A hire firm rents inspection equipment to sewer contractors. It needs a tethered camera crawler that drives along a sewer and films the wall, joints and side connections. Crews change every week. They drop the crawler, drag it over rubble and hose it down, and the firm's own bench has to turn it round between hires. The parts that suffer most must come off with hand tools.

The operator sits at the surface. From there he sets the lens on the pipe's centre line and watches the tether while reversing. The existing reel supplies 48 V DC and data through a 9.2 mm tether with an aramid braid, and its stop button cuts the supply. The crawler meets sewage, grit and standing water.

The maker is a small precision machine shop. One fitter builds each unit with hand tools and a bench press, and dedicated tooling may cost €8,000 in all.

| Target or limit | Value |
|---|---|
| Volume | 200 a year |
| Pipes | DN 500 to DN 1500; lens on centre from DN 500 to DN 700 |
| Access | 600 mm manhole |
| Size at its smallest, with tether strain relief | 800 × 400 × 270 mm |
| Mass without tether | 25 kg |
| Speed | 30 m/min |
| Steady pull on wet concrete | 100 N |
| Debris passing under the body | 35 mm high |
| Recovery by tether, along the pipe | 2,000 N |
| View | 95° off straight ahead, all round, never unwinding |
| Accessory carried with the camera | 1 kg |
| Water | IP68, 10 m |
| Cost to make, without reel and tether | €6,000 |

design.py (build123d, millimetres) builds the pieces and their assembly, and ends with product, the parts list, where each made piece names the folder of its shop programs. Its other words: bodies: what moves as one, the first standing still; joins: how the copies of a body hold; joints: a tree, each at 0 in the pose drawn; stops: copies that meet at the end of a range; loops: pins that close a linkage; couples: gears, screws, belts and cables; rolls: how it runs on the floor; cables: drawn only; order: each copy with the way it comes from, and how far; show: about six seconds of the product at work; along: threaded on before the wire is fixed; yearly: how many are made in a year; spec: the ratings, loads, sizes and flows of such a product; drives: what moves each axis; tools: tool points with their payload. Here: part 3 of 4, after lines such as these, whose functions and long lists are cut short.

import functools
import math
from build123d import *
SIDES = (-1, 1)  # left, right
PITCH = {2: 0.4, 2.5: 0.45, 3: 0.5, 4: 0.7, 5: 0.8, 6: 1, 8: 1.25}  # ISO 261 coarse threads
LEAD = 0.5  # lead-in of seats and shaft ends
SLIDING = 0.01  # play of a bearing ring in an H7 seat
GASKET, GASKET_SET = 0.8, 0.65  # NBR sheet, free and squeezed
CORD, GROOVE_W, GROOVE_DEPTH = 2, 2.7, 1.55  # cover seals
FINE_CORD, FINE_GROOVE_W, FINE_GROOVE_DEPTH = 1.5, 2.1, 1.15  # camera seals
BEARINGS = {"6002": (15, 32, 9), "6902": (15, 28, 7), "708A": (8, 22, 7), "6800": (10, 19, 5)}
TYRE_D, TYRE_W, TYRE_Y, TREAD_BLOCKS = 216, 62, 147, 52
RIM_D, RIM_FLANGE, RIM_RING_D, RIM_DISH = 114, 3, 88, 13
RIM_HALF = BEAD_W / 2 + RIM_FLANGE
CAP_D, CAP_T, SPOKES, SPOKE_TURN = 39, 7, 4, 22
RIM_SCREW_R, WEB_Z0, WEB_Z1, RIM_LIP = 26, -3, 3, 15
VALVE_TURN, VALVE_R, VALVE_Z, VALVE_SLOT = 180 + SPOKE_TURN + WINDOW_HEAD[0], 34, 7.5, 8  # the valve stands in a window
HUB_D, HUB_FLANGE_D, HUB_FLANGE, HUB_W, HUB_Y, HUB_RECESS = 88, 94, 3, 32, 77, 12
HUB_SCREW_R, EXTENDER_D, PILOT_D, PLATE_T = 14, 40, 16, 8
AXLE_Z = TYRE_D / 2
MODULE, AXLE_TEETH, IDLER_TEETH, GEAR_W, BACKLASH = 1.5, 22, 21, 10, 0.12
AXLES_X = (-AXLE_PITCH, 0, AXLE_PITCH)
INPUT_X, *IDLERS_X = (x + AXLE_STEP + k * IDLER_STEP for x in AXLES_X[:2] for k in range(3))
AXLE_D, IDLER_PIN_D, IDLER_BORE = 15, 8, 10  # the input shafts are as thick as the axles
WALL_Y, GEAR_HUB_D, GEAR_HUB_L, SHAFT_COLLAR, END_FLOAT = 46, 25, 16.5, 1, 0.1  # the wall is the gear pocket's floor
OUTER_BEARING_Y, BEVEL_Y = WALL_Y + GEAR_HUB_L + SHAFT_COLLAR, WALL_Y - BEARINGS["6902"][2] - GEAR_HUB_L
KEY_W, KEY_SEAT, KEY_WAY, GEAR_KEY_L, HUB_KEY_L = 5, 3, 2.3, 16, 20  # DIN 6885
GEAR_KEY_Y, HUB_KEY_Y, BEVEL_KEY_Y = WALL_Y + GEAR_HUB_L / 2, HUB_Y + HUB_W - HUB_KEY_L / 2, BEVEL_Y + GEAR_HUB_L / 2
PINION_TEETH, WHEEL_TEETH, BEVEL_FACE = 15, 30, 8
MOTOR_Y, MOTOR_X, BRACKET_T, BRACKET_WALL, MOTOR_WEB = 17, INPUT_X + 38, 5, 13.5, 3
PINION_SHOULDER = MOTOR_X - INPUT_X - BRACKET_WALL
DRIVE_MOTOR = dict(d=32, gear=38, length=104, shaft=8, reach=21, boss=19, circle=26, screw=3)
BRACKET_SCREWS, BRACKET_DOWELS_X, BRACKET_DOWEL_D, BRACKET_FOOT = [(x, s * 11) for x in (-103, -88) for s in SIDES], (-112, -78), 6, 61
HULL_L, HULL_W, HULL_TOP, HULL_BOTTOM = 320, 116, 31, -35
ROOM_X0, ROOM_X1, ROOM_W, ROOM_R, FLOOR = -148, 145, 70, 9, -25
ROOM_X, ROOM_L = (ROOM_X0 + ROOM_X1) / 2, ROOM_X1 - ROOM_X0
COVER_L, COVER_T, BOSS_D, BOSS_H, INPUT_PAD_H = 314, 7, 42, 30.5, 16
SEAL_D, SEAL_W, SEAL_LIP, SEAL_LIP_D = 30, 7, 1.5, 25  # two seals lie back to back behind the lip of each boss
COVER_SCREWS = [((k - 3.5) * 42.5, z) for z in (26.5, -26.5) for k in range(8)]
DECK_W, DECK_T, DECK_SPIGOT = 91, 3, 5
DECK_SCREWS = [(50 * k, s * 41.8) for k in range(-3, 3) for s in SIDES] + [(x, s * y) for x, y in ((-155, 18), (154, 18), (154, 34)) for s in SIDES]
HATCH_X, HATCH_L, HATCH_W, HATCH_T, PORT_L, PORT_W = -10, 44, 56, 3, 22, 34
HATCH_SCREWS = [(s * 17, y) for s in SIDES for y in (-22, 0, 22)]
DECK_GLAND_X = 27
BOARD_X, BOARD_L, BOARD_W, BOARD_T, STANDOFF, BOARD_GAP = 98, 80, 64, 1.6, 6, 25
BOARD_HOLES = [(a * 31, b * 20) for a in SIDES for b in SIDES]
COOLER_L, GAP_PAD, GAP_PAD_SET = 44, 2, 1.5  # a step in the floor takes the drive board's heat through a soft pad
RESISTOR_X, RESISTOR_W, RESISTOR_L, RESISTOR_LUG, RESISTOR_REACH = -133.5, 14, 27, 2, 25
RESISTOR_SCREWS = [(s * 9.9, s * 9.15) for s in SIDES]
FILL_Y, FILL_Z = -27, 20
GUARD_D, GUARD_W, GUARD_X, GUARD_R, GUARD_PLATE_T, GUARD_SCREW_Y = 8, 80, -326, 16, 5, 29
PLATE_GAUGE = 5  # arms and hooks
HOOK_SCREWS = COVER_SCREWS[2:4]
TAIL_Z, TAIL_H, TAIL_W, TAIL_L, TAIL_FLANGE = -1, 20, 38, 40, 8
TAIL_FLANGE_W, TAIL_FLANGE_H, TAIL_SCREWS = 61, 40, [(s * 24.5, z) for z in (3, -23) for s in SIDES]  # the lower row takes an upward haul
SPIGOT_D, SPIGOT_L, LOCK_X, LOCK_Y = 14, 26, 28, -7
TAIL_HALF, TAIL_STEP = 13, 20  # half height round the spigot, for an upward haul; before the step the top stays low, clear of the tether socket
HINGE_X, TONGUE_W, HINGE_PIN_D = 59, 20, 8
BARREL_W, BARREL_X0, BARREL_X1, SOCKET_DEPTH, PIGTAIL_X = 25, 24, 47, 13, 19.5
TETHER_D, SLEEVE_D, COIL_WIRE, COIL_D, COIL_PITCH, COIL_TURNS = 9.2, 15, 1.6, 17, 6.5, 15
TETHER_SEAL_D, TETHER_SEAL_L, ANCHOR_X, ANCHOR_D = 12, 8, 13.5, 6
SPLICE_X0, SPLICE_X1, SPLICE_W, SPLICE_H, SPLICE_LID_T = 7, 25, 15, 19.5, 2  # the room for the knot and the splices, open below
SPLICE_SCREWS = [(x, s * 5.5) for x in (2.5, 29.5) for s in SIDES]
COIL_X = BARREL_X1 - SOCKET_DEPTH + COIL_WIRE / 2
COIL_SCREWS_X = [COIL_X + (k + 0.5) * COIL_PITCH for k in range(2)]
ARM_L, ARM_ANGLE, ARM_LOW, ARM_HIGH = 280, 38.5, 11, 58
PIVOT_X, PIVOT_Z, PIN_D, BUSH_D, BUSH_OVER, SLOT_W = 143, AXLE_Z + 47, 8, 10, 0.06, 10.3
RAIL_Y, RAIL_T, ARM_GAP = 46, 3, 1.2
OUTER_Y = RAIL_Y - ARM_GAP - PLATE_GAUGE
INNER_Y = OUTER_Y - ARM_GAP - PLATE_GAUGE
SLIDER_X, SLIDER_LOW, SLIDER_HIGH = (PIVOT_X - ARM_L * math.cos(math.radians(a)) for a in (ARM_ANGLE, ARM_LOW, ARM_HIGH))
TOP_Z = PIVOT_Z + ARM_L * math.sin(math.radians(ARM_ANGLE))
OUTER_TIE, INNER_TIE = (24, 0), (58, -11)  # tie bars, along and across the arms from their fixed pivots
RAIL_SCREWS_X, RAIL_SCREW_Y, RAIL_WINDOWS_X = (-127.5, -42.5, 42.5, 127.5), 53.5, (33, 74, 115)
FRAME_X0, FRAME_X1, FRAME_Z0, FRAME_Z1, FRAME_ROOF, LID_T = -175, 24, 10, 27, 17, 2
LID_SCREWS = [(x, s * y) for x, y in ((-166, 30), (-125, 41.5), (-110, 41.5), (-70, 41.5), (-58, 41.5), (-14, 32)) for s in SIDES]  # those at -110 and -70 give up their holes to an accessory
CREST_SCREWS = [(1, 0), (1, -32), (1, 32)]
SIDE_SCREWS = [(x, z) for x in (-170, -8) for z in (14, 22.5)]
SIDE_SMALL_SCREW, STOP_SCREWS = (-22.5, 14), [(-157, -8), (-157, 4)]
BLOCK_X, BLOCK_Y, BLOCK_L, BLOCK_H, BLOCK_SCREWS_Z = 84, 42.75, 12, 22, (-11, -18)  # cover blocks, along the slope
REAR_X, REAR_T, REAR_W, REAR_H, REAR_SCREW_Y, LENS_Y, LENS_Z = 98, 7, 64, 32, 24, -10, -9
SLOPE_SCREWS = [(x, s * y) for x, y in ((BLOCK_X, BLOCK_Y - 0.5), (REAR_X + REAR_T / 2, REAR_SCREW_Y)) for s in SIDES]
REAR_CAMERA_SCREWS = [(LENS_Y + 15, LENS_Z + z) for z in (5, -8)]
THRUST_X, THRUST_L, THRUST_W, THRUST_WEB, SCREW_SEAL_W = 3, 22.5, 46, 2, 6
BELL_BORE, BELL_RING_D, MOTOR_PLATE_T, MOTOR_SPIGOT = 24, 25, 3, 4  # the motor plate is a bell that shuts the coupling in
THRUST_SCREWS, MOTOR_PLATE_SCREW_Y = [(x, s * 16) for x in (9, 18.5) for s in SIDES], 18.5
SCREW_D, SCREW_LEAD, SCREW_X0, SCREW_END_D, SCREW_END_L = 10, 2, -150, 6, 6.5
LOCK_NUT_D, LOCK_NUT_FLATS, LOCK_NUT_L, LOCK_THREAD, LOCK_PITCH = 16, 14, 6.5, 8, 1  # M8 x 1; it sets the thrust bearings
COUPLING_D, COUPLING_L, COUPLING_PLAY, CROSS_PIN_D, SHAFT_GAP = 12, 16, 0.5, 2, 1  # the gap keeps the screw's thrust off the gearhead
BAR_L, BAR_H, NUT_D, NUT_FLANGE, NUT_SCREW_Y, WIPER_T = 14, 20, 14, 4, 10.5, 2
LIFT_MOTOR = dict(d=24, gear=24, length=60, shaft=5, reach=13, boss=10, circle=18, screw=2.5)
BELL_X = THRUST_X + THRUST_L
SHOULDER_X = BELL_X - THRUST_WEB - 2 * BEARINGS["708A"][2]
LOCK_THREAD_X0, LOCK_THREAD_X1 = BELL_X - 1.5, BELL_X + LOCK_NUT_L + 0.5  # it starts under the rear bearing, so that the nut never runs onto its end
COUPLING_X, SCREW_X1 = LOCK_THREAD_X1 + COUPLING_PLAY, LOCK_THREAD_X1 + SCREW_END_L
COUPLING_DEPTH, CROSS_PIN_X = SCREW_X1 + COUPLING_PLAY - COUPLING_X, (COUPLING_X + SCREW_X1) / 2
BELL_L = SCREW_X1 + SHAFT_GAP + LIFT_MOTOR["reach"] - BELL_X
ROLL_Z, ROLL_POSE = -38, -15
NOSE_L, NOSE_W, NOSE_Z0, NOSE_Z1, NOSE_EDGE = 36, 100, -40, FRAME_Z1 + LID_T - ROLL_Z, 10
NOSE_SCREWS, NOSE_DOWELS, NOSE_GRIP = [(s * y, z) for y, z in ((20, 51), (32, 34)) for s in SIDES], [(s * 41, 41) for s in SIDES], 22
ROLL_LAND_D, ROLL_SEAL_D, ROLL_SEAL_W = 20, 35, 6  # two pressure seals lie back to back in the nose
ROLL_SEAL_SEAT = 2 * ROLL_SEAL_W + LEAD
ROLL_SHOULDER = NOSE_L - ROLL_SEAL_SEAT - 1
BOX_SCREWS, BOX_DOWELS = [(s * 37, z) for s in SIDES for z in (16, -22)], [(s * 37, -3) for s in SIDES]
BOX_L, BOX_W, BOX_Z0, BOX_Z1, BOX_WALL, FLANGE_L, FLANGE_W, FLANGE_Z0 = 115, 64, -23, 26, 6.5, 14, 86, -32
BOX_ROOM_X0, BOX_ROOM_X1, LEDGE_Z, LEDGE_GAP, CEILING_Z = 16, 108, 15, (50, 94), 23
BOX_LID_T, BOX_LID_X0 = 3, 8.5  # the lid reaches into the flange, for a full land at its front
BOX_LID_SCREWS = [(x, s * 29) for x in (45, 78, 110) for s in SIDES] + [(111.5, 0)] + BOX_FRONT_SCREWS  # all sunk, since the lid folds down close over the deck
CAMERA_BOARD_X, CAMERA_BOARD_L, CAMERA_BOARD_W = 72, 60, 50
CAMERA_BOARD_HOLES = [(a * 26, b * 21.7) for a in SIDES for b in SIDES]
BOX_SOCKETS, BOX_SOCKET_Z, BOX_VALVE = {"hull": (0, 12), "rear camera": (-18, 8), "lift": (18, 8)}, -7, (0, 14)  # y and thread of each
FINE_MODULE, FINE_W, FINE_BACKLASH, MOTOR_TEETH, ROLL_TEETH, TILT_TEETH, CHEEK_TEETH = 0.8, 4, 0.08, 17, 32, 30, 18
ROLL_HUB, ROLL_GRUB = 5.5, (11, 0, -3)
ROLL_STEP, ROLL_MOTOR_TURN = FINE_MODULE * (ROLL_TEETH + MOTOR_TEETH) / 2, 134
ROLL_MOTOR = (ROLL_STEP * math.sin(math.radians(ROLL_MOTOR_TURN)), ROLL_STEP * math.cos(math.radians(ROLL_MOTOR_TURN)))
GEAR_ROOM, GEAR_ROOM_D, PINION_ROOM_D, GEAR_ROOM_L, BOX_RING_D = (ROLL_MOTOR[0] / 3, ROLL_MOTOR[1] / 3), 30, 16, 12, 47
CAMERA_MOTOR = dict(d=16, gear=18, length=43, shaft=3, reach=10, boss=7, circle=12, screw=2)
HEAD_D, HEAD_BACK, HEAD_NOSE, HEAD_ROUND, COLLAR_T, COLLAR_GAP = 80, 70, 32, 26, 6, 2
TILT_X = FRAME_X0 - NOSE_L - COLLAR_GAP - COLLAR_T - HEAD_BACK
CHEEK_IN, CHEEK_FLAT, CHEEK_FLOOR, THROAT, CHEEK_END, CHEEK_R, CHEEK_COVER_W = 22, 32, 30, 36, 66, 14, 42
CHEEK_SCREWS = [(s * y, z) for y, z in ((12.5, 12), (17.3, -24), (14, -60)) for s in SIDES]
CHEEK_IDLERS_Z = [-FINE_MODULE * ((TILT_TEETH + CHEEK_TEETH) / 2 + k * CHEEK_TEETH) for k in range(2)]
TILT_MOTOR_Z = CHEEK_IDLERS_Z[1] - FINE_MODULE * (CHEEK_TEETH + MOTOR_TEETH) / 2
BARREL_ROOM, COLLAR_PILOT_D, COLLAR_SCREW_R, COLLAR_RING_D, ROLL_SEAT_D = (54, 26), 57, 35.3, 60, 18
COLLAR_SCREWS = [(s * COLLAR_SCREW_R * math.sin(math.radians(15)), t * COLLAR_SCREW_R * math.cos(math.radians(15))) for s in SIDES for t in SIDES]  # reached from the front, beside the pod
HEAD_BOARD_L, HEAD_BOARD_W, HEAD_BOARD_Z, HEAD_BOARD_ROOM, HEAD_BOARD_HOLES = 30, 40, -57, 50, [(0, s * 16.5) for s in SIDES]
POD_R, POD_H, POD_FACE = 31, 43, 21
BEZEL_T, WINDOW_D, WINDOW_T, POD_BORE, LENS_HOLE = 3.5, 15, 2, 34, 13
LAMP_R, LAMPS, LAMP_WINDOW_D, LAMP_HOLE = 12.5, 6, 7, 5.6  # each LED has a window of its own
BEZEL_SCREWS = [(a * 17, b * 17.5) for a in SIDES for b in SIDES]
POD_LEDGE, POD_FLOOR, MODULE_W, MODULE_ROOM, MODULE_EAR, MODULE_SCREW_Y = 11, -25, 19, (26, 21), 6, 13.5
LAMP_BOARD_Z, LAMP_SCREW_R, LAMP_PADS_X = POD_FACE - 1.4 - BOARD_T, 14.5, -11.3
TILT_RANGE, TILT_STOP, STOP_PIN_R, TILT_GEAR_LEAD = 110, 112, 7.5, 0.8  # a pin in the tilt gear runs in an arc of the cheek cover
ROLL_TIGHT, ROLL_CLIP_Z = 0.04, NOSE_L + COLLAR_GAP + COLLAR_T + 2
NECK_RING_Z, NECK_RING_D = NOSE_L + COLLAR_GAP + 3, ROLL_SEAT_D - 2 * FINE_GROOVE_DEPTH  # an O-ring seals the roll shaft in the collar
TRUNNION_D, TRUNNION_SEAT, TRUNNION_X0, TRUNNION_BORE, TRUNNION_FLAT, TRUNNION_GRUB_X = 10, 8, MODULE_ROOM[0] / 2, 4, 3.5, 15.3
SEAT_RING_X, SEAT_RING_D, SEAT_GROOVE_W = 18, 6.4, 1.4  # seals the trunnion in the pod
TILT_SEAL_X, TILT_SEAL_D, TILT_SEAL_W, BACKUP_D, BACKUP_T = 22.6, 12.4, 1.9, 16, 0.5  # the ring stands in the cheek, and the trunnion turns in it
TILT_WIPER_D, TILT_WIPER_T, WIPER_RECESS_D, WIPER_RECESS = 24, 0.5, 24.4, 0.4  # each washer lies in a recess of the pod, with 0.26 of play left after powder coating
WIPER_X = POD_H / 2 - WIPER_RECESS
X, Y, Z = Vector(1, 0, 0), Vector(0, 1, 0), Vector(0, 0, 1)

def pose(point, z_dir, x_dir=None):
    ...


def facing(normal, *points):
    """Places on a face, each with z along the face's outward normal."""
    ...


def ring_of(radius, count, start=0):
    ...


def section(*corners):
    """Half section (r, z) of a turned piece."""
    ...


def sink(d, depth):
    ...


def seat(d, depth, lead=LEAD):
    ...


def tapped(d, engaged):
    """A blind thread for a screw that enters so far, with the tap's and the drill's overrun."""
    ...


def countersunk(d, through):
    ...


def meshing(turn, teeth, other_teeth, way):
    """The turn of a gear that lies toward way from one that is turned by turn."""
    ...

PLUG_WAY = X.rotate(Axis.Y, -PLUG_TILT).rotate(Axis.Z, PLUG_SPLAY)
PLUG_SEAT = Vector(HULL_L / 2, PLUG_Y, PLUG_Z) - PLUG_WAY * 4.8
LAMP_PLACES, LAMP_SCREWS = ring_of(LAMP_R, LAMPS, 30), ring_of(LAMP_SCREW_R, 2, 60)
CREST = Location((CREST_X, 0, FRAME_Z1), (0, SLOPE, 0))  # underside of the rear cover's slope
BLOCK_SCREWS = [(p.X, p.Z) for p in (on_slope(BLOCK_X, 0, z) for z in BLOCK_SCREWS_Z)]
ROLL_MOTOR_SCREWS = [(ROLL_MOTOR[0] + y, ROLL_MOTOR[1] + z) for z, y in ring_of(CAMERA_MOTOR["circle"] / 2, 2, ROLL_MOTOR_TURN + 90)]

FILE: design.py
def make_trunnion():
    """z counts from the roll axis. It slides in from outside, opens the seal with its taper, and is held by a set screw on its inner flat."""
    r, pin, bore, tip = (TRUNNION_D - SLIDING) / 2, TRUNNION_SEAT / 2 - 0.01, TRUNNION_BORE / 2, CHEEK_FLOOR + 0.5 + FINE_W
    root, face = SEAT_RING_D / 2, WIPER_X
    with BuildPart() as trunnion:
        revolve(section((bore, TRUNNION_X0), (pin - 0.3, TRUNNION_X0), (pin, TRUNNION_X0 + 0.3), (pin, SEAT_RING_X), (root, SEAT_RING_X), (root, SEAT_RING_X + SEAT_GROOVE_W), (pin, SEAT_RING_X + SEAT_GROOVE_W),
                        (pin, face - LEAD), (pin + LEAD, face), (r, face + 1.4), (r, CHEEK_FLOOR), (r + 1.2, CHEEK_FLOOR), (r + 1.2, CHEEK_FLOOR + 0.5), (pin, CHEEK_FLOOR + 0.5), (pin, tip - 0.3), (pin - 0.3, tip), (bore, tip)))
        for z, length in ((TRUNNION_GRUB_X, 3.2), (tip - FINE_W / 2, FINE_W)):
            with Locations((TRUNNION_FLAT + 1, 0, z)):
                Box(2, TRUNNION_SEAT, length, mode=Mode.SUBTRACT)
    return trunnion.part


def make_pod():
    with BuildPart() as pod:
        with BuildSketch(Plane.YZ):
            Circle(POD_R)
            with Locations((0, POD_FACE)):
                Rectangle(2 * POD_R, POD_R, align=(Align.CENTER, Align.MIN), mode=Mode.SUBTRACT)
        extrude(amount=POD_H / 2, both=True)
        chamfer(pod.edges().filter_by(GeomType.CIRCLE), 1)
        with Locations((0, 0, POD_FACE)):
            sink(POD_BORE, POD_FACE - LAMP_BOARD_Z)  # the lamp board gives its heat to this ledge
        with BuildSketch(Plane.XY.offset(POD_FLOOR)):
            RectangleRounded(*MODULE_ROOM, 5.2)  # the wires lie beside the module
        extrude(amount=POD_FACE - POD_FLOOR, mode=Mode.SUBTRACT)
        with BuildSketch(Plane.XY.offset(POD_LEDGE)):
            SlotCenterToCenter(2 * MODULE_SCREW_Y - 1, MODULE_EAR + 0.6, rotation=90)
        extrude(amount=POD_FACE - POD_LEDGE, mode=Mode.SUBTRACT)
        with BuildSketch(Plane.XY.offset(POD_FACE)):
            Circle(POD_BORE / 2 + 1 + FINE_GROOVE_W)
            Circle(POD_BORE / 2 + 1, mode=Mode.SUBTRACT)
        extrude(amount=-FINE_GROOVE_DEPTH, mode=Mode.SUBTRACT)
        with Locations(*[(x, y, POD_FACE) for x, y in BEZEL_SCREWS]):
            tapped(2.5, 5)
        with Locations(*[(0, s * MODULE_SCREW_Y, POD_LEDGE) for s in SIDES], *[(x, y, LAMP_BOARD_Z) for x, y in LAMP_SCREWS]):
            tapped(2, 4.4)
        with Locations(*[(s * TRUNNION_GRUB_X, 0, LAMP_BOARD_Z) for s in SIDES]):
            sink(3, LAMP_BOARD_Z)
        for s in SIDES:
            with facing(X * s, (s * POD_H / 2, 0, 0)):
                sink(WIPER_RECESS_D, WIPER_RECESS)
            with facing(X * s, (s * WIPER_X, 0, 0)):
                seat(TRUNNION_SEAT, WIPER_X - MODULE_ROOM[0] / 2, 0.6)
    return pod.part


def make_bezel():
    """Its webs keep the lamps' light out of the lens's window."""
    with BuildPart() as bezel:
        with BuildSketch():
            RectangleRounded(POD_H - 1, 44, 5)
        extrude(amount=BEZEL_T)
        chamfer(bezel.edges().group_by(Axis.Z)[-1], LEAD)
        with Locations((0, 0, BEZEL_T)):
            seat(WINDOW_D + 0.1, WINDOW_T, 0.3)
            sink(LENS_HOLE, BEZEL_T)
        with Locations(*[(x, y, BEZEL_T) for x, y in LAMP_PLACES]):
            sink(LAMP_WINDOW_D + 0.1, WINDOW_T)
            sink(LAMP_HOLE, BEZEL_T)
        with facing(-Z, *LAMP_SCREWS):
            sink(4.5, 1.3)  # room for the lamp board's screw heads
        with Locations(*[(x, y, BEZEL_T) for x, y in BEZEL_SCREWS]):
            countersunk(2.5, BEZEL_T)
    return bezel.part


# ---------------------------------------------------------------- where each copy sits, and how it gets there

PLACES, BODIES, JOINS, JOINTS, COUPLES, DRIVES = {}, {"hull": []}, [], [], [], []
HAND = {-1: "left", 1: "right"}
HULL = Pos(0, 0, AXLE_Z)
PLATFORM = Pos(0, 0, TOP_Z)
NOSE = PLATFORM * Pos(FRAME_X0, 0, ROLL_Z)
ROLL = NOSE * pose((0, 0, 0), -X, Z) * Rot(0, 0, ROLL_POSE)
HEAD = ROLL * Pos(0, 0, FRAME_X0 - TILT_X)
TAIL = HULL * Pos(HULL_L / 2, 0, TAIL_Z)
HINGE = TAIL * Pos(HINGE_X, 0, 0)
PLUG = HULL * pose(PLUG_SEAT, PLUG_WAY, Z.cross(PLUG_WAY))
WHEEL_TURNS = {"front": 1, "middle": 0, "rear": 0}


def fit(piece, body, *places, **joins):
    """Places copies of a piece on a body, joins them (press=, glue=, weld=) and gives their names."""
    row = PLACES.setdefault(piece, [])
    names = [f"{piece}-{len(row) + k + 1}" for k in range(len(places))]
    row += places
    BODIES.setdefault(body, []).extend(names)
    JOINS.extend([name, other, how] for how, others in joins.items() for name in names for other in others)
    return names


def place_of(copy):
    piece, number = copy.rsplit("-", 1)
    return PLACES[piece][int(number) - 1]


def numbers(vector):
    return [round(v, 4) + 0.0 for v in vector]


def along(place, way=Z):
    return (place * Pos(way)).position - place.position


def put(copies, travel, way=None):
    """A step: they come from so far along the way, which is the first copy's own z if none is given."""
    way = along(place_of(copies[0])) if way is None else way
    return {"put": copies, "from": numbers(way * math.copysign(1, travel)), "travel": abs(travel)}


def put_by(copies, *moves):
    return {"put": copies, "path": [numbers(move) for move in moves]}


def group(name, first, *steps):
    return {"group": name, "steps": [{"put": first}, *steps]}


def screws(kind, body, frame, normal, points, travel=30):
    # All screws but the thumb screw go in with medium thread locker, which is not listed as a join
    return put(fit(kind, body, *[frame * pose(p, normal) for p in points]), travel)


def bearing(size, place, fixed, turning, housing=(), shaft=()):
    """A ring is pressed to the piece that is named for it."""
    # The shafts' k5 seats are light presses, drawn at their nominal size
    return fit(f"Bearing {size} outer ring", fixed, place, press=housing) + fit(f"Bearing {size} inner ring", turning, place, press=shaft)


def gear_motor(name, fixed, turning, place, case_turn=0, shaft_turn=0):
    return fit(f"{name} case", fixed, place * Rot(0, 0, case_turn)) + fit(f"{name} shaft", turning, place * Rot(0, 0, shaft_turn))


def hinge(name, on, at, axis, **more):
    JOINTS.append({"name": name, "type": "hinge", "on": on, "moves": name, "at": numbers(at), "axis": numbers(axis), **more})


def couple(follows, drive, ratio, follower, driver, **more):
    COUPLES.append({"follows": follows, "drive": drive, "ratio": ratio, "between": follower + driver, **more})


def side(s, x, y, z=AXLE_Z):
    """A place on side s whose z points outward."""
    return pose((x, s * y, z), Y * s, X)


def upright(s, y, thick, x=0, z=0):
    """For a flat piece that stands on side s, from y outward."""
    return pose((x, s * y + (thick if s > 0 else 0), z), -Y, X)


def key_at(frame, y):
    return frame * pose((AXLE_D / 2 - KEY_SEAT, 0, y), X, Z)


def o_ring_at(place, depth):
    return place * Pos(0, 0, depth / 2)


hull, bracket = fit("Hull", "hull", HULL), fit("Motor bracket", "hull", HULL * Pos(MOTOR_X, 0, FLOOR))
cover_face, deck_top = HULL_W / 2, HULL_TOP + DECK_T
stations = sorted([(x, f"{name} axle") for x, name in zip(AXLES_X, WHEEL_TURNS)] + [(INPUT_X, "input")] + [(x, f"idler {k + 1}") for k, x in enumerate(IDLERS_X)])
train_steps, hook_steps, wheel_steps, motor_steps, tyres = [], [], [], [], []


def wheel(s, body, frame, big):
    """The steps that put a hub on its axle, and on the end axles a pneumatic wheel on the hub."""
    at, out = frame * Pos(0, 0, HUB_Y), Y * s
    key = fit("Hub key", body, key_at(frame, HUB_KEY_Y))
    hub = fit("Hub", body, at)
    tread = fit("Inner tread" if big else "Middle tread", body, at * Pos(0, 0, HUB_FLANGE), glue=hub)
    cap = at * Pos(0, 0, HUB_W)
    steps = [put(key, 12), group(f"{body} hub", hub, put(tread, 35)), put([f"@{body} hub"], 45, out), put(fit("Extender" if big else "Wheel plate", body, cap), 15)]
    steps.append(screws("Cap screw M6x16", body, cap, Z, [(0, 0, PLATE_T)], 50))
    if not big:
        return steps + [screws("Cap screw M4x16", body, cap, Z, [(x, y, PLATE_T) for x, y in ring_of(HUB_SCREW_R, 4, 45)])]
    middle = frame * Pos(0, 0, TYRE_Y)
    spokes = middle * Rot(0, 0, SPOKE_TURN)
    tyre, rim = fit("Tyre", body, middle), fit("Outer rim", body, spokes)
    tyres.append([body, *tyre])
    steps.append(group(f"{body} wheel", tyre + fit("Inner tube", body, middle * Rot(0, 0, VALVE_TURN)), put(fit("Inner rim", body, middle), -65), put(rim, 35),
                       screws("Cap screw M4x12", body, spokes, -Z, [(x, y, WEB_Z0) for x, y in ring_of(RIM_SCREW_R, SPOKES)], 45)))
    steps += [put([f"@{body} wheel"], 45, out), screws("Cap screw M4x50", body, middle, Z, [(x, y, WEB_Z1) for x, y in ring_of(HUB_SCREW_R, 4, 45)], 85)]
    cap = middle * Pos(0, 0, RIM_HALF - RIM_DISH - CAP_T)
    plug = fit("Hub cap", body, cap)
    ring = fit("Cap O-ring", body, o_ring_at(cap, CAP_T), press=plug + rim)
    return steps + [group(f"{body} cap", plug, put(ring, -8)), put([f"@{body} cap"], 30, out)]

for s in SIDES:
    out, turn, last = Y * s, 0, None
    cover = fit("Side cover", "hull", side(s, 0, cover_face))
    seats, gears, outer_bearings, cover_steps = [], [], [], []
    for x, name in stations:
        body, teeth = f"{HAND[s]} {name}", AXLE_TEETH if "axle" in name else IDLER_TEETH
        if last:
            turn = meshing(turn, last[1], teeth, 0) % (360 / teeth)
        frame = side(s, x, 0) * Rot(0, 0, turn + WHEEL_TURNS.get(name.split()[0], 0) * 360 / teeth)
        hinge(body, "hull", (x, s * GEAR_KEY_Y, AXLE_Z), -Y)
        if "idler" in name:
            gear = fit("Idler", body, frame * Pos(0, 0, WALL_Y))
            seats.append(put(fit("Dowel 8x22", "hull", side(s, x, WALL_Y - 7), press=hull), 25))
            gears += [group(body, gear, put(fit("Idler bush", body, frame * Pos(0, 0, WALL_Y + 1), press=gear), 15)), put([f"@{body}"], 20, out)]
        else:
            kind, size = ("Axle", "6002") if "axle" in name else ("Input", "6902")
            shaft = fit("Axle" if kind == "Axle" else "Input shaft", body, frame)
            gear = fit(f"{kind} gear", body, frame * Pos(0, 0, WALL_Y))
            # The inner bearing is pressed on at the bench, the outer one goes on warm once all gears are in; their outer rings slide into hull and cover.
            inner, outer = (bearing(size, frame * Pos(0, 0, y), "hull", body, shaft=shaft) for y in (WALL_Y - BEARINGS[size][2], OUTER_BEARING_Y))
            bench = [put(fit(f"{kind} key", body, key_at(frame, GEAR_KEY_Y)), 10), put(gear, -45), put(inner, -30)]
            outer_bearings.append(put(outer, 50))
            if kind == "Axle":
                gears[:0] = [group(body, shaft, *bench), put([f"@{body}"], 45, out)]
                # The outer seal's lip faces the water and the inner one's the gas; grease fills the room between them.
                for way in (out, -out):
                    cover_steps.append(put(fit("Axle seal", "hull", pose((x, s * (cover_face + BOSS_H - SEAL_LIP - SEAL_W), AXLE_Z), way), press=cover), 35, -out))
                wheel_steps += wheel(s, body, frame, "middle" not in name)
            else:
                bevel = fit("Bevel wheel", body, frame * Pos(0, 0, MOTOR_Y))
                gears += [group(body, shaft, *bench, put(fit("Input key", body, key_at(frame, BEVEL_KEY_Y)), 10)), put([f"@{body}"], 45, out),
                          put_by(bevel, out * -20, Z * 60), put_by(fit("Circlip 15", body, frame * Pos(0, 0, BEVEL_Y - 1)), out * -8, Z * 45)]
        if last:
            couple(body, last[0], -last[1] / teeth, gear, last[2])
        last = (body, teeth, gear)
    train_steps += [*seats, *gears, *outer_bearings, group(f"{HAND[s]} cover", cover, *cover_steps, put(fit("Cover O-ring", "hull", o_ring_at(side(s, 0, cover_face), GROOVE_DEPTH)), -10)), put([f"@{HAND[s]} cover"], 60, out)]
    train_steps.append(screws("Cap screw M4x16", "hull", HULL, out, [(x, s * (cover_face + COVER_T), z) for x, z in COVER_SCREWS if (x, z) not in HOOK_SCREWS]))
    hook_steps.append(put(fit("Hook", "hull", upright(s, cover_face + COVER_T, PLATE_GAUGE, z=AXLE_Z)), 55, out))
    hook_steps.append(screws("Cap screw M4x20", "hull", HULL, out, [(x, s * (cover_face + COVER_T + PLATE_GAUGE), z) for x, z in HOOK_SCREWS]))

    rotor, turn = f"{HAND[s]} rotor", (s > 0) * 7 * 360 / PINION_TEETH  # both flats face up
    face, apex = pose((MOTOR_X, s * MOTOR_Y, AXLE_Z), -X, out), pose((INPUT_X, s * MOTOR_Y, AXLE_Z), X, -out) * Rot(0, 0, turn)
    motor, pinion = gear_motor("Drive motor", "hull", rotor, face, shaft_turn=-turn), fit("Bevel pinion", rotor, apex)
    motor_steps += [put(motor, -30), screws("Cap screw M3x8", "hull", face, Z, [(x, y, MOTOR_WEB) for x, y in ring_of(DRIVE_MOTOR["circle"] / 2, 4, 45)], 20),
                    group(f"{HAND[s]} pinion", pinion, put(bearing("6902", apex * Pos(0, 0, PINION_SHOULDER), "hull", rotor, bracket, pinion), 12)), put([f"@{HAND[s]} pinion"], 25, -X)]
    hinge(rotor, "hull", face.position, X)
    couple(rotor, f"{HAND[s]} input", s * WHEEL_TEETH / PINION_TEETH, pinion, bevel)
    DRIVES.append({"joint": f"{HAND[s]} front axle", "by": motor, "rated": 8.5, "peak": 16, "speed": 306})

# The hull's inside, its deck and what is screwed to its ends
stack = [HULL * Pos(BOARD_X, 0, FLOOR + z) for z in (0, STANDOFF, STANDOFF + BOARD_T, STANDOFF + BOARD_T + BOARD_GAP)]
deck_gland, resistor_at = HULL * Pos(DECK_GLAND_X, 0, deck_top), HULL * Pos(RESISTOR_X, 0, FLOOR)
hatch_at = HULL * Pos(HATCH_X, 0, deck_top + GASKET_SET)
bumper = HULL * pose((-HULL_L / 2, 0, 0), -X, Y)
guard_plate = fit("Guard plate", "hull", bumper)
hull_steps = [
    group("drives", bracket, *motor_steps),
    put_by(["@drives"], X * 14, Z * 70),
    put(fit("Pull dowel", "hull", *[HULL * Pos(x, 0, FLOOR - 6) for x in BRACKET_DOWELS_X], press=bracket), 70),
    screws("Cap screw M4x10", "hull", HULL, Z, [(x, y, FLOOR + BRACKET_T) for x, y in BRACKET_SCREWS], 70),
    put(fit("Brake resistor", "hull", resistor_at), 70),
    screws("Cap screw M3x8", "hull", resistor_at * Pos(0, 0, RESISTOR_LUG), Z, RESISTOR_SCREWS, 70),
    put(fit("Gap pad", "hull", stack[1] * Pos(0, 0, -GAP_PAD_SET), glue=hull), 60),
    screws("Short standoff", "hull", stack[0], Z, BOARD_HOLES, 70),
    put(fit("Drive board", "hull", stack[1]), 60),
    screws("Long standoff", "hull", stack[2], Z, BOARD_HOLES, 60),
    put(fit("Control board", "hull", stack[3]), 30),
    screws("Cap screw M3x6", "hull", stack[3] * Pos(0, 0, BOARD_T), Z, BOARD_HOLES),
    group("socket", fit("Tether socket", "hull", PLUG), put(fit("Socket O-ring", "hull", o_ring_at(PLUG, FINE_GROOVE_DEPTH)), -15)),
    put(["@socket"], 25, PLUG_WAY),
    put(fit("Fill valve", "hull", HULL * pose((HULL_L / 2, FILL_Y, FILL_Z), X, Y)), 20),
    put(fit("Deck O-ring", "hull", o_ring_at(HULL * Pos(ROOM_X, 0, HULL_TOP), -GROOVE_DEPTH)), 10),
    # The blue lead is threaded through its gland and crimped at the bench, and plugged in as the deck goes on.
    group("deck", fit("Deck", "hull", HULL * Pos(0, 0, HULL_TOP)), put(fit("Gland M12", "hull", deck_gland), 20)),
    put(["@deck"], 80, Z),
    screws("Sunk screw M3x8", "hull", HULL * Pos(0, 0, deck_top), Z, DECK_SCREWS),
    put(fit("Hatch gasket", "hull", HULL * Pos(HATCH_X, 0, deck_top)), 10),
    put(fit("Hatch", "hull", hatch_at), 10),
    screws("Sunk screw M3x8", "hull", hatch_at * Pos(0, 0, HATCH_T), Z, HATCH_SCREWS),
    group("guard", guard_plate, put(fit("Guard", "hull", HULL * Pos(-HULL_L / 2 - 0.5, 0, 0), weld=guard_plate), 15, -X)),
    put(["@guard"], 20, -X),
    screws("Cap screw M4x12", "hull", bumper, Z, [(s * GUARD_SCREW_Y, 0, GUARD_PLATE_T) for s in SIDES]),
]

# Tail
clevis, tether_head = fit("Clevis", "hull", HINGE), fit("Tether head", "tether hinge", HINGE)
hinge("tether hinge", "hull", HINGE.position, -Y, range=[0, 90], holds_by="hand")
splice_lid_at = HINGE * Pos(0, 0, -BARREL_W / 2 - SPLICE_LID_T)
splice_lid = fit("Splice lid", "tether hinge", splice_lid_at)
tail_steps = [
    put(fit("Tail block", "hull", TAIL), 20, X),
    screws("Cap screw M5x16", "hull", TAIL, X, [(TAIL_FLANGE, y, z) for y, z in TAIL_SCREWS], 55),
    group("tether", tether_head,
          put(fit("Dowel 6x20", "tether hinge", HINGE * pose((ANCHOR_X, -TONGUE_W / 2, 0), Y), press=tether_head), 25),
          put(fit("Tether seal", "tether hinge", HINGE * pose((BARREL_X1 - SOCKET_DEPTH - TETHER_SEAL_L, 0, 0), X)), 35),
          put(fit("Tether sleeve", "tether hinge", HINGE * pose((BARREL_X1 - SOCKET_DEPTH, 0, 0), X), glue=tether_head), 20),
          put(fit("Spring guard", "tether hinge", HINGE * pose((COIL_X, 0, 0), X, -Z)), 105),
          screws("Set screw M3x3", "tether hinge", HINGE, Z, [(x, 0, (COIL_D + COIL_WIRE) / 2 + 3) for x in COIL_SCREWS_X], 8),
          group("splice lid", splice_lid, put(fit("Grommet", "tether hinge", splice_lid_at * Pos(PIGTAIL_X, 0, 0), snap=splice_lid), -10)),
          put(["@splice lid"], 10, -Z),
          screws("Sunk screw M2.5x6", "tether hinge", splice_lid_at, -Z, SPLICE_SCREWS),
          put(clevis, 30, -X),
          put(fit("Dowel 8x36", "hull", HINGE * pose((0, -18, 0), Y), press=clevis), 45)),
    put(["@tether"], 35, X),
    screws("Thumb screw", "hull", TAIL, Z, [(LOCK_X, LOCK_Y, TAIL_HALF)]),
    put(fit("Tether plug", "hull", PLUG), 20),
]

# Camera head
pod, fork, collar = fit("Pod", "tilt", HEAD), fit("Fork", "pan", HEAD), fit("Collar", "pan", HEAD * Pos(0, 0, -HEAD_BACK))
roll_shaft = fit("Roll shaft", "pan", ROLL, press=collar)
lens_at, gear_x = HEAD * Pos(0, 0, POD_FACE), CHEEK_FLOOR + 0.5
on_cheek = lambda x, z, turn=0: HEAD * pose((x, 0, z), X, Z) * Rot(0, 0, turn)
tilt_axis, roll_axis = along(HEAD, X), along(HEAD)
tilt_turns = [0]
for pair in ((TILT_TEETH, CHEEK_TEETH), (CHEEK_TEETH, CHEEK_TEETH), (CHEEK_TEETH, MOTOR_TEETH)):
    tilt_turns.append(meshing(tilt_turns[-1], *pair, 180))
tilt_motor = gear_motor("Camera motor", "pan", "tilt rotor", on_cheek(BARREL_ROOM[0] / 2, TILT_MOTOR_Z), 45, tilt_turns[-1])
head_steps = [
    put_by(tilt_motor, tilt_axis * -10.2, roll_axis * -45),
    screws("Sunk screw M2x6", "pan", on_cheek(CHEEK_FLOOR, TILT_MOTOR_Z), Z, ring_of(CAMERA_MOTOR["circle"] / 2, 2, 90)),
    # Grease keeps the washers in their recesses while the pod goes in.
    group("pod", pod, *[put(fit("Wiper washer", "tilt", HEAD * pose((s * WIPER_X, 0, 0), X * s)), 10) for s in SIDES]),
    put(["@pod"], 70, roll_axis),
]
# The trunnions slide in through bearing and seal; with the bezel off, two set screws let them out again.
for s in SIDES:
    frame = HEAD * pose((0, 0, 0), X * s, Z)
    trunnion = fit("Trunnion", "tilt", frame)
    bench = [put(fit("Seat O-ring", "tilt", o_ring_at(frame * Pos(0, 0, SEAT_RING_X), SEAT_GROOVE_W)), -12)]
    if s > 0:
        last = ("tilt", TILT_TEETH, fit("Tilt gear", "tilt", on_cheek(gear_x, 0), glue=trunnion))
        bench += [group("tilt gear", last[2], put(fit("Dowel 3x6", "tilt", on_cheek(gear_x, STOP_PIN_R), press=last[2]), 10)), put(["@tilt gear"], 15, tilt_axis)]
    else:  # the sleeve grips the pod's wires, so that they twist in the cheek and not at their ends
        bench.append(put(fit("Wire sleeve", "tilt", frame * Pos(0, 0, TRUNNION_X0), press=trunnion), -12))
    head_steps += [put(fit("Trunnion O-ring", "pan", o_ring_at(frame * Pos(0, 0, TILT_SEAL_X), TILT_SEAL_W)), 20),
                   put(fit("Back-up ring", "pan", frame * Pos(0, 0, TILT_SEAL_X + TILT_SEAL_W)), 20),
                   put(bearing("6800", frame * Pos(0, 0, CHEEK_FLOOR - BEARINGS["6800"][2]), "pan", "tilt", housing=fork), 20),
                   group(f"{HAND[s]} trunnion", trunnion, *bench), put([f"@{HAND[s]} trunnion"], 30, along(frame))]
bezel, glass_at = fit("Bezel", "tilt", lens_at), lens_at * Pos(0, 0, BEZEL_T - WINDOW_T)
head_steps += [
    screws("Set screw M3x12", "tilt", HEAD, Z, [(s * TRUNNION_GRUB_X, 0, TRUNNION_FLAT + 12) for s in SIDES], 35),
    put(fit("Zoom module", "tilt", HEAD * Pos(0, 0, POD_LEDGE)), 60),
    screws("Cap screw M2x6", "tilt", HEAD, Z, [(0, s * MODULE_SCREW_Y, POD_LEDGE + 2) for s in SIDES]),
    put(fit("Lamp board", "tilt", HEAD * Pos(0, 0, LAMP_BOARD_Z)), 20),
    screws("Cap screw M2x6", "tilt", HEAD, Z, [(x, y, LAMP_BOARD_Z + BOARD_T) for x, y in LAMP_SCREWS]),
    put(fit("Window O-ring", "tilt", o_ring_at(lens_at, -FINE_GROOVE_DEPTH)), 15),
    group("bezel", bezel, put(fit("Window", "tilt", glass_at, glue=bezel) + fit("Lamp window", "tilt", *[glass_at * Pos(p) for p in LAMP_PLACES], glue=bezel), 8)),
    put(["@bezel"], 15, roll_axis),
    screws("Sunk screw M2.5x8", "tilt", lens_at * Pos(0, 0, BEZEL_T), Z, BEZEL_SCREWS),
]
for k, z in enumerate([*CHEEK_IDLERS_Z, TILT_MOTOR_Z]):
    at = on_cheek(gear_x, z, tilt_turns[k + 1])
    if z == TILT_MOTOR_Z:
        body, teeth, gear = "tilt rotor", MOTOR_TEETH, fit("Motor pinion", "tilt rotor", at, glue=tilt_motor[1:])
    else:
        body, teeth, gear = f"cheek idler {k + 1}", CHEEK_TEETH, fit("Cheek idler", f"cheek idler {k + 1}", at)
        head_steps.append(put(fit("Dowel 3x8", "pan", on_cheek(CHEEK_FLOOR - 3.5, z), press=fork), 20))
    head_steps.append(put(gear, 15))
    hinge(body, "pan", at.position, tilt_axis)
    couple(body, last[0], -last[1] / teeth, gear, last[2])
    last = (body, teeth, gear)
for frame in (HEAD, HEAD * Rot(0, 0, 180)):
    head_steps += [put(fit("Cheek gasket", "pan", frame * Pos(CHEEK_FLAT, 0, 0)), 15, along(frame, X)), put(fit("Cheek cover", "pan", frame), 15, along(frame, X)),
                   screws("Cap screw M2.5x8", "pan", frame, X, [(CHEEK_FLAT + GASKET_SET + 2, y, z) for y, z in CHEEK_SCREWS])]
head_board_at = HEAD * pose((0, 0, HEAD_BOARD_Z), -Z, X)
head_steps += [
    put(fit("Head board", "pan", head_board_at), 20),
    screws("Cap screw M2.5x6", "pan", head_board_at * Pos(0, 0, BOARD_T), Z, HEAD_BOARD_HOLES),
    put(fit("Collar O-ring", "pan", o_ring_at(HEAD * Pos(0, 0, -HEAD_BACK), FINE_GROOVE_DEPTH)), -8),
]

# Nose and camera box
nose, box = fit("Nose", "platform", NOSE), fit("Camera box", "platform", NOSE)
roll_gear = fit("Roll gear", "pan", ROLL)
roll_face = NOSE * pose((BOX_ROOM_X0, *ROLL_MOTOR), -X, Z)
roll_turn = meshing(ROLL_POSE, ROLL_TEETH, MOTOR_TEETH, ROLL_MOTOR_TURN)
roll_motor = gear_motor("Camera motor", "platform", "pan rotor", roll_face, ROLL_MOTOR_TURN + 45, roll_turn)
roll_pinion = fit("Motor pinion", "pan rotor", roll_face * Pos(0, 0, BOX_ROOM_X0 - ROLL_HUB - FINE_W) * Rot(0, 0, roll_turn), glue=roll_motor[1:])
slip_at, camera_board_at = ROLL * Pos(0, 0, -GEAR_ROOM_L), NOSE * pose((CAMERA_BOARD_X, 0, LEDGE_Z), -Z, X)
box_sockets = {name: NOSE * pose((BOX_L, y, BOX_SOCKET_Z), X, Z) for name, (y, _) in BOX_SOCKETS.items()}
# The rear camera's M8 pair has four pins and the lift's six, so that neither lead fits the other's socket.
box_pairs = {"hull": ("Socket M12", "Plug M12"), "rear camera": ("Video socket M8", "Video plug M8"), "lift": ("Socket M8", "Plug M8")}
box_lid_at, rotor = NOSE * Pos(0, 0, BOX_Z0 - GASKET_SET - BOX_LID_T), fit("Slip ring rotor", "pan", slip_at)
hinge("pan", "platform", ROLL.position, roll_axis)
hinge("tilt", "pan", HEAD.position, tilt_axis, range=[-TILT_RANGE, TILT_RANGE])
hinge("pan rotor", "platform", roll_face.position, roll_axis)
couple("pan rotor", "pan", -ROLL_TEETH / MOTOR_TEETH, roll_pinion, roll_gear)
DRIVES += [{"joint": "pan", "by": roll_motor, "rated": 0.55, "peak": 0.9, "speed": 32}, {"joint": "tilt", "by": tilt_motor, "rated": 0.48, "peak": 0.8, "speed": 34}]
camera_steps = [
    put(bearing("6902", ROLL * Pos(0, 0, ROLL_SHOULDER - BEARINGS["6902"][2]), "platform", "pan", nose, roll_shaft), 25),
    # The inner seal's lip faces the gas and the outer one's the water; grease fills the room between them.
    *[put(fit("Roll seal", "platform", NOSE * pose((ROLL_SEAL_SEAT - ROLL_SEAL_W - NOSE_L, 0, 0), way), press=nose), 20, -X) for way in (X, -X)],
    group("neck", collar, group("roll shaft", roll_shaft, put(fit("Neck O-ring", "pan", o_ring_at(ROLL * Pos(0, 0, NECK_RING_Z), FINE_GROOVE_W)), 12)),
          put(["@roll shaft"], -15, roll_axis), put(fit("Circlip 18", "pan", ROLL * Pos(0, 0, ROLL_CLIP_Z)), 8),
          put(fit("Dowel 3x8", "pan", HEAD * Pos(0, COLLAR_SCREW_R, -HEAD_BACK - 4.5), press=collar), 10)),
    # A tube through the empty rear seat backs the front bearing's inner ring while the shaft is pressed in.
    put(["@neck"], 60, roll_axis),
    # The rear bearing is pressed on by its inner ring, with the shaft's front end on the anvil; its outer ring slides into the nose.
    put(bearing("6902", ROLL, "platform", "pan", shaft=roll_shaft), -25),
    put(roll_gear, -20),
    screws("Set screw M3x4", "pan", ROLL, X, [ROLL_GRUB], 8),
    put(fit("Circlip 15", "pan", ROLL * Pos(0, 0, -ROLL_HUB - FINE_W - 1)), -8),
    group("camera box", box,
          put(fit("Camera board", "platform", camera_board_at), 50),
          screws("Cap screw M2.5x6", "platform", camera_board_at * Pos(0, 0, BOARD_T), Z, CAMERA_BOARD_HOLES, 50),
          put_by(roll_motor, X * 12, Z * -30),
          screws("Cap screw M2x8", "platform", NOSE, -X, [(GEAR_ROOM_L, y, z) for y, z in ROLL_MOTOR_SCREWS]),
          put(roll_pinion, 15),
          put(fit("Slip ring stator", "platform", slip_at, glue=box) + rotor, 35),  # bedded in silicone; an O-ring lets the shaft drive the rotor, and slips out with the box
          put(fit("Rotor O-ring", "pan", o_ring_at(slip_at * Pos(0, 0, 3), FINE_GROOVE_W), press=rotor + roll_shaft), 15),
          *[put(fit(box_pairs[name][0], "platform", at), 15) for name, at in box_sockets.items()],
          put(fit("Fill valve", "platform", NOSE * pose((BOX_L, *BOX_VALVE), X, Y)), 20),
          put(fit("Box gasket", "platform", NOSE * Pos(0, 0, BOX_Z0 - GASKET)), -15),
          put(fit("Box lid", "platform", box_lid_at), -15),
          screws("Sunk screw M2.5x8", "platform", box_lid_at, -Z, BOX_LID_SCREWS),
          put(fit("Dowel 3x12", "platform", *[NOSE * pose((6, y, z), -X) for y, z in BOX_DOWELS], press=box), 15),
          put(fit("Box O-ring", "platform", o_ring_at(NOSE * pose((0, *GEAR_ROOM), X), FINE_GROOVE_DEPTH)), -10)),
    put(["@camera box"], 25, X),
    screws("Cap screw M4x20", "platform", NOSE, X, [(FLANGE_L, y, z) for y, z in BOX_SCREWS]),
]

# Screw drive and platform
thrust_block, frame_piece = fit("Thrust block", "platform", PLATFORM * Pos(THRUST_X, 0, 0)), fit("Platform frame", "platform", PLATFORM)
on_screw = lambda x: PLATFORM * pose((x, 0, 0), X, -Y)
lead_screw, coupling = fit("Lead screw", "lift screw", on_screw(SHOULDER_X)), fit("Coupling", "lift screw", on_screw(COUPLING_X))
nut_at, plate_at = PLATFORM * pose((SLIDER_X - BAR_L / 2, 0, 0), X, Y), PLATFORM * Pos(BELL_X, 0, 0)
lead_nut, cross_bar, motor_plate = fit("Lead nut", "lift", nut_at), fit("Cross bar", "lift", PLATFORM * Pos(SLIDER_X, 0, 0)), fit("Motor plate", "platform", plate_at)
lift_face = plate_at * pose((BELL_L, 0, 0), -X, Y)
lift_motor = gear_motor("Lift motor", "platform", "lift screw", lift_face)
JOINS.append([lift_motor[0], *motor_plate, "glue"])  # bedded in sealant
slope = PLATFORM * CREST
rear_eye = slope * pose((REAR_X + REAR_T, LENS_Y, LENS_Z), X, Z)
platform_steps = [
    group("screw drive", thrust_block,
          put(bearing("708A", on_screw(SHOULDER_X), "platform", "lift screw", housing=thrust_block), -20),
          put(bearing("708A", on_screw(BELL_X - BEARINGS["708A"][2]), "platform", "lift screw", housing=thrust_block), 15),
          put(fit("Screw seal", "platform", PLATFORM * pose((SHOULDER_X - 0.3, 0, 0), -X), press=thrust_block), 15),
          group("cross bar", lead_screw + lead_nut, put(cross_bar, 130, X),
                screws("Cap screw M3x10", "lift", nut_at, -Z, [(s * NUT_SCREW_Y, 0, -NUT_FLANGE) for s in SIDES]),
                put(fit("Screw wiper", "lift", nut_at * Pos(0, 0, -NUT_FLANGE), press=lead_nut), -80), put(fit("Screw wiper", "lift", nut_at * Pos(0, 0, BAR_L - WIPER_T), press=cross_bar), 130)),
          put(["@cross bar"], 40, -X),
          put(fit("Lock nut", "lift screw", on_screw(BELL_X)), 20),  # run up until the end float is gone, then locked
          put(coupling, 25),
          put(fit("Spring pin", "lift screw", PLATFORM * Pos(CROSS_PIN_X, 0, -COUPLING_D / 2), press=coupling), -25),  # driven in the open, with an anvil behind the coupling
          put(fit("Bell O-ring", "platform", o_ring_at(plate_at * pose((0, 0, 0), X), -FINE_GROOVE_DEPTH)), 25),
          group("lift motor", lift_motor, put(motor_plate, 25, -X),
                screws("Sunk screw M2.5x8", "platform", lift_face * Pos(0, 0, MOTOR_PLATE_T), Z, ring_of(LIFT_MOTOR["circle"] / 2, 4, 45))),
          put(["@lift motor"], 30, X),
          screws("Cap screw M4x40", "platform", plate_at, X, [(BELL_L + MOTOR_SPIGOT, s * MOTOR_PLATE_SCREW_Y, 0) for s in SIDES], 95)),
    put(["@screw drive"], 40, -Z),
    screws("Cap screw M4x12", "platform", PLATFORM * Pos(0, 0, FRAME_Z1 - 4.5), Z, THRUST_SCREWS),
    put(fit("Dowel 3x12", "platform", *[NOSE * pose((6, y, z), -X) for y, z in NOSE_DOWELS], press=frame_piece), 15),
]
for s in SIDES:
    out, skin = Y * s, s * (RAIL_Y + RAIL_T)
    platform_steps += [
        put(fit("Side plate", "platform", upright(s, RAIL_Y, RAIL_T, z=TOP_Z)), 15, out),
        screws("Cap screw M4x10", "platform", PLATFORM, out, [(x, skin, z) for x, z in SIDE_SCREWS]),
        screws("Button screw M3x10", "platform", PLATFORM, out, [(SIDE_SMALL_SCREW[0], skin, SIDE_SMALL_SCREW[1])]),
        put(fit("Lift stop", "platform", upright(s, RAIL_Y - 6, 6, z=TOP_Z)), 30, -Z),
        put(fit("Cover block", "platform", slope * Pos(BLOCK_X, s * RAIL_Y, 0) * Rot(0, 0, 90 - 90 * s)), 40),
        screws("Button screw M3x8", "platform", PLATFORM, out, [(x, skin, z) for x, z in STOP_SCREWS + BLOCK_SCREWS]),
    ]
cover_steps = [
    put(fit("Platform lid", "platform", PLATFORM * Pos(0, 0, FRAME_Z1)), 15),
    group("rear cover", fit("Rear plate", "platform", slope * Pos(REAR_X, 0, 0)),
          put(fit("Rear camera", "platform", rear_eye) + fit("Rear camera lens", "platform", rear_eye), 15),
          screws("Sunk screw M2x6", "platform", slope, X, [(REAR_X + REAR_T + 2, y, z) for y, z in REAR_CAMERA_SCREWS]),
          put(fit("Rear cover", "platform", PLATFORM), 15, along(slope)),
          screws("Sunk screw M2.5x8", "platform", slope, Z, [(x, y, LID_T) for x, y in SLOPE_SCREWS[2:]])),
    put(["@rear cover"], 60, Z),
    screws("Sunk screw M3x8", "platform", PLATFORM * Pos(0, 0, FRAME_Z1 + LID_T), Z, LID_SCREWS + CREST_SCREWS),
    screws("Sunk screw M2.5x6", "platform", slope, Z, [(x, y, LID_T) for x, y in SLOPE_SCREWS[:2]]),
]

# Scissor
cos, sin = math.cos(math.radians(ARM_ANGLE)), math.sin(math.radians(ARM_ANGLE))
CENTRE = ((PIVOT_X + SLIDER_X) / 2, (PIVOT_Z + TOP_Z) / 2)
arm_at = lambda s, y, z, rise: pose((PIVOT_X, s * y - (PLATE_GAUGE if s < 0 else 0), z), Y, (-cos, 0, rise * sin))
outer_tie, inner_tie = ((arm_at(1, 0, z, rise) * Pos(*tie)).position for z, rise, tie in ((PIVOT_Z, 1, OUTER_TIE), (TOP_Z, -1, INNER_TIE)))
inner_face, outer_face = INNER_Y + PLATE_GAUGE, OUTER_Y + PLATE_GAUGE
arm_steps, outer_steps, rail_steps, pin_steps, rollers = [], [], [], [], []
inward = lambda s, x, y, z: pose((x, s * y, z), Y * -s)
for s in SIDES:
    out = Y * s
    inner, outer = fit("Inner arm", "inner arms", arm_at(s, INNER_Y, TOP_Z, -1)), fit("Outer arm", "outer arms", pose((PIVOT_X, s * OUTER_Y, PIVOT_Z), out, (-cos, 0, sin)))
    arm_steps += [put(inner, 15, out), screws("Button screw M4x12", "inner arms", Pos(inner_tie), out, [(0, s * inner_face, 0)])]
    outer_steps += [
        group(f"{HAND[s]} outer arm", outer,
              put(fit("Pivot bush", "outer arms", side(s, PIVOT_X, outer_face, PIVOT_Z), press=outer), 10),
              put(fit("Pivot bush", "outer arms", inward(s, CENTRE[0], OUTER_Y, CENTRE[1]), inward(s, SLIDER_X, OUTER_Y, TOP_Z), press=outer), 10)),
        put([f"@{HAND[s]} outer arm"], 15, out),
        put(fit("Centre pin", "inner arms", side(s, CENTRE[0], inner_face, CENTRE[1])), 25),
        put(fit("Thin nut", "inner arms", inward(s, CENTRE[0], INNER_Y, CENTRE[1])), 12),
    ]
    rollers.append(fit("Pivot bush", "inner arms", inward(s, SLIDER_X, RAIL_Y, PIVOT_Z)))
    rail = fit(f"{HAND[s].title()} rail", "hull", HULL * Pos(0, s * RAIL_Y, HULL_TOP))
    rail_steps += [put(rail, 80), screws("Cap screw M4x10", "hull", HULL, Z, [(x, s * RAIL_SCREW_Y, HULL_TOP + RAIL_T) for x in RAIL_SCREWS_X], 40), put(rollers[-1], 12)]
    platform_steps += [put(fit("Pivot bush", "platform", inward(s, PIVOT_X, RAIL_Y, TOP_Z), press=[f"Side plate-{1 + (s > 0)}"]), 12),
                       put(fit("Pivot bush", "lift", inward(s, SLIDER_X, RAIL_Y, TOP_Z)), 6)]
    pin_steps.append([
        screws("Button screw M5x12", "hull", Pos(PIVOT_X, 0, PIVOT_Z), out, [(0, s * (RAIL_Y + RAIL_T), 0)]),
        put(fit("Spacer", "inner arms", side(s, SLIDER_X, inner_face + 0.1, PIVOT_Z)), 30, Z),
        put(fit("Slider pin", "inner arms", side(s, SLIDER_X, inner_face, PIVOT_Z)), 25),
    ])
    pin_steps.append([
        put(fit("Spacer", "inner arms", side(s, PIVOT_X, inner_face + 0.1, TOP_Z)), 30, Z),
        put(fit("Platform pin", "inner arms", side(s, PIVOT_X, inner_face, TOP_Z)) + fit("Platform pin", "lift", side(s, SLIDER_X, inner_face, TOP_Z)), 30),
        put(fit("Thin nut", "inner arms", inward(s, PIVOT_X, INNER_Y, TOP_Z)), 12),
    ])
scissor = group("scissor", fit("Inner tie", "inner arms", pose(inner_tie, Y)), *arm_steps, *outer_steps,
                put(fit("Outer tie", "outer arms", pose(outer_tie, Y)), 30, X),
                *[screws("Sunk screw M4x12", "outer arms", Pos(outer_tie), Y * s, [(0, s * outer_face, 0)]) for s in SIDES],
                put(fit("Pivot shaft", "hull", pose((PIVOT_X, 0, PIVOT_Z), Y)), 100))
hinge("outer arms", "hull", (PIVOT_X, 0, PIVOT_Z), Y)
hinge("inner arms", "outer arms", (CENTRE[0], 0, CENTRE[1]), Y)
hinge("platform", "inner arms", (PIVOT_X, 0, TOP_Z), Y)
LIFT_RANGE = [round(SLIDER_LOW - SLIDER_X, 2), round(SLIDER_HIGH - SLIDER_X, 2)]
JOINTS.append({"name": "lift", "type": "slide", "on": "platform", "moves": "lift", "at": [SLIDER_X, 0, TOP_Z], "axis": [1, 0, 0], "range": LIFT_RANGE})
hinge("lift screw", "platform", (THRUST_X, 0, TOP_Z), X)

couple("lift screw", "lift", -360 / SCREW_LEAD, lead_screw, lead_nut, unit=True)
DRIVES.append({"joint": "lift", "by": lift_motor, "rated": 500, "peak": 800, "speed": 7})

ORDER = [
    {"put": hull}, *train_steps, *hull_steps, *rail_steps,
    scissor, put(["@scissor"], 80, Z), *pin_steps[0], *pin_steps[2],
    group("platform", frame_piece, *platform_steps), put(["@platform"], 60, Z), *pin_steps[1], *pin_steps[3],
    group("camera", nose, *camera_steps), put(["@camera"], 125, -X),
    screws("Cap screw M5x30", "platform", NOSE, -X, [(-NOSE_GRIP, y, z) for y, z in NOSE_SCREWS], 55),
    # The head goes on after the camera box and comes off without it: two plugs on its board, and four screws beside the pod.
    group("head", fork, *head_steps), put(["@head"], 20, roll_axis),
    screws("Cap screw M3x40", "pan", HEAD, Z, [(x, y, -THROAT) for x, y in COLLAR_SCREWS], 110),
    # The rear camera's plug goes through the rear plate before that camera is screwed on.
    *cover_steps, *[put_by(fit(box_pairs[name][1], "platform", at), X * 12, Z * -40) for name, at in box_sockets.items()],
    *hook_steps, *tail_steps, *wheel_steps,
]


# ---------------------------------------------------------------- materials, bought parts and cables

ALLOY, SHEET, STAINLESS, BAR, GEAR_STEEL = "aluminium 6061-T6", "aluminium 5052-H32", "stainless steel 304", "stainless steel 303", "case-hardening steel 16MnCr5"
MADE = [
    (ALLOY, "aluminium", ["Hull", "Side cover", "Deck", "Motor bracket", "Hub", "Extender", "Wheel plate", "Cross bar", "Thrust block", "Cover block", "Rear plate", "Tail block", "Bezel", "Outer rim", "Left rail", "Right rail", "Motor plate"]),
    (ALLOY, "#e9e9e6 paint", ["Platform frame", "Nose", "Camera box", "Collar", "Fork", "Cheek cover", "Pod"]),
    (ALLOY, "black paint", ["Inner rim"]),
    (SHEET, "#f4f4f2 paint", ["Platform lid", "Rear cover"]),
    (SHEET, "aluminium", ["Hatch", "Lift stop"]),
    (STAINLESS, "stainless steel", ["Outer arm", "Inner arm", "Side plate", "Hook", "Box lid", "Splice lid", "Guard plate", "Spring guard"]),
    ("stainless steel 316", "stainless steel", ["Guard"]),
    ("stainless steel 420", "stainless steel", ["Axle", "Roll shaft"]),  # hardened, for the seals' lips
    (BAR, "stainless steel", ["Input shaft", "Pivot shaft", "Outer tie", "Inner tie", "Coupling", "Trunnion", "Clevis", "Tether head"]),
    (GEAR_STEEL, "steel", ["Axle gear", "Input gear", "Idler"]),
    ("brass C360", "brass", ["Roll gear", "Tilt gear", "Cheek idler", "Motor pinion"]),
    ("acetal (POM)", "#38383c plastic", ["Hub cap"]),
    ("rubber NR", "black rubber", ["Inner tread", "Middle tread"]),
    ("rubber NBR", "black rubber", ["Hatch gasket", "Box gasket", "Cheek gasket"]),
    ("FR4", "green", ["Drive board", "Control board", "Camera board", "Head board", "Lamp board"]),
]
STANDARDS = {"Cap screw": "ISO4762", "Sunk screw": "ISO10642", "Button screw": "ISO7380", "Set screw": "ISO4026", "Dowel": "ISO2338"}


def thread(male, d, start, end, pitch=None):
    return {"male": male, "d": d, "pitch": pitch or PITCH[d], "from": list(start), "to": list(end)}


def stud(d, length, pitch=None):
    return thread(True, d, (0, 0, 0), (0, 0, -length), pitch)


def bought(name, material, finish, grams, *threads, **more):
    return {"bought": name, "material": material, "finish": finish, "grams": grams, **({"threads": list(threads)} if threads else {}), **more}


def motor_pieces(piece, name, size, grams, shaft_grams):
    holes = [thread(False, size["screw"], (x, y, 0), (x, y, -2.4 * size["screw"])) for x, y in ring_of(size["circle"] / 2, 4, 45)]
    return {f"{piece} case": bought(name, "steel", "zinc steel", grams, *holes), f"{piece} shaft": bought(name, "steel", "steel", shaft_grams)}


def o_ring(bore, cord):
    return {"bought": f"ORING {bore}x{cord}", "material": "rubber NBR", "finish": "black rubber"}


WHEEL_SET, SCREW_SET = "pneumatic tyre 2.50-4 with inner tube, 216 x 62, 75 kg", "lead screw Tr10 x 2 with bronze flange nut, end machined"
SLIP_RING, REAR_EYE = "capsule slip ring 12.5 mm, 12 ways, 2 A", "sealed rear-view camera 12 V 1.5 W with LED lamps, balanced video, IP68"
PIECES = {
    **{name: {"folder": name.lower().replace(" ", "_"), "material": material, "finish": finish} for material, finish, names in MADE for name in names},
    **{name: {"bought": f"{iso} {name.split()[-1]}", "finish": "stainless steel"} for name in PLACES for kind, iso in STANDARDS.items() if name.startswith(kind)},
    **{name: {"bought": f"BEARING {name.split()[1]}"} for name in PLACES if name.startswith("Bearing")},
    **{f"Bearing 708A {ring} ring": bought("angular contact ball bearing 708A, 8 x 22 x 7, 30 degrees", "bearing steel 100Cr6", "steel", grams) for ring, grams in (("inner", 3), ("outer", 9))},
    **motor_pieces("Drive motor", "DC gear motor 32 mm, 48 V 73 W, planetary 100:1, Hall encoder 3.3 V", DRIVE_MOTOR, 455, 11),
    **motor_pieces("Lift motor", "sealed DC gear motor 24 mm, 12 V 15 W, planetary 50:1, Hall encoder 3.3 V, IP68", LIFT_MOTOR, 127, 3),
    **motor_pieces("Camera motor", "DC gear motor 16 mm, 12 V 3 W, planetary 690:1, slip clutch, Hall encoder 3.3 V", CAMERA_MOTOR, 41, 1),
    "Tyre": bought(WHEEL_SET, "rubber", "#26272c rubber", 520),
    "Inner tube": bought(WHEEL_SET, "rubber", "black rubber", 130),
    "Bevel wheel": bought("bevel gear module 1.5, 30 teeth, bore 15 with keyway, hardened", "steel C45", "steel", 76),
    "Bevel pinion": bought("bevel gear module 1.5, 15 teeth, D-bore 8, hub 15, hardened", "steel C45", "steel", 22),
    "Lead screw": bought(SCREW_SET, STAINLESS, "stainless steel", 92, thread(True, LOCK_THREAD, (0, 0, LOCK_THREAD_X1 - SHOULDER_X), (0, 0, LOCK_THREAD_X0 - SHOULDER_X), LOCK_PITCH)),
    "Lock nut": bought("precision bearing lock nut M8 x 1, 16 x 6.5, 14 across flats, with radial locking screw", "steel C45", "blackened steel", 6.5, thread(False, LOCK_THREAD, (0, 0, 0), (0, 0, LOCK_NUT_L), LOCK_PITCH)),
    "Lead nut": bought(SCREW_SET, "phosphor bronze", "bronze", 21),
    **dict.fromkeys(("Axle key", "Input key"), bought("parallel key DIN6885 A 5 x 5 x 16, steel C45", "steel C45", "steel", 2.93)),
    "Hub key": bought("parallel key DIN6885 A 5 x 5 x 20, stainless", STAINLESS, "stainless steel", 3.7),
    "Pull dowel": bought("dowel pin ISO 8735 6 x 16, with an M4 thread to draw it", "steel C45", "steel", 2.9),
    "Spring pin": bought("spring pin ISO 8752 2 x 12", "spring steel", "blackened steel", 0.2),
    "Circlip 15": bought("shaft circlip DIN 471 15 x 1, groove 14.3 x 1.1", "spring steel", "blackened steel", 0.7, flexible=True),
    "Circlip 18": bought("shaft circlip DIN 471 18 x 1.2, groove 17 x 1.3", "spring steel", "blackened steel", 1.1, flexible=True),
    "Axle seal": bought("pressure shaft seal 15 x 30 x 7, type BABSL, 5 bar, nbr, stainless spring", "rubber NBR", "black rubber", 8.2),
    "Roll seal": bought("pressure shaft seal 20 x 35 x 6, type BABSL, 5 bar, nbr, stainless spring", "rubber NBR", "black rubber", 8.5),
    "Screw seal": bought("pressure shaft seal 10 x 22 x 6, type BABSL, 5 bar, nbr, stainless spring", "rubber NBR", "black rubber", 4),
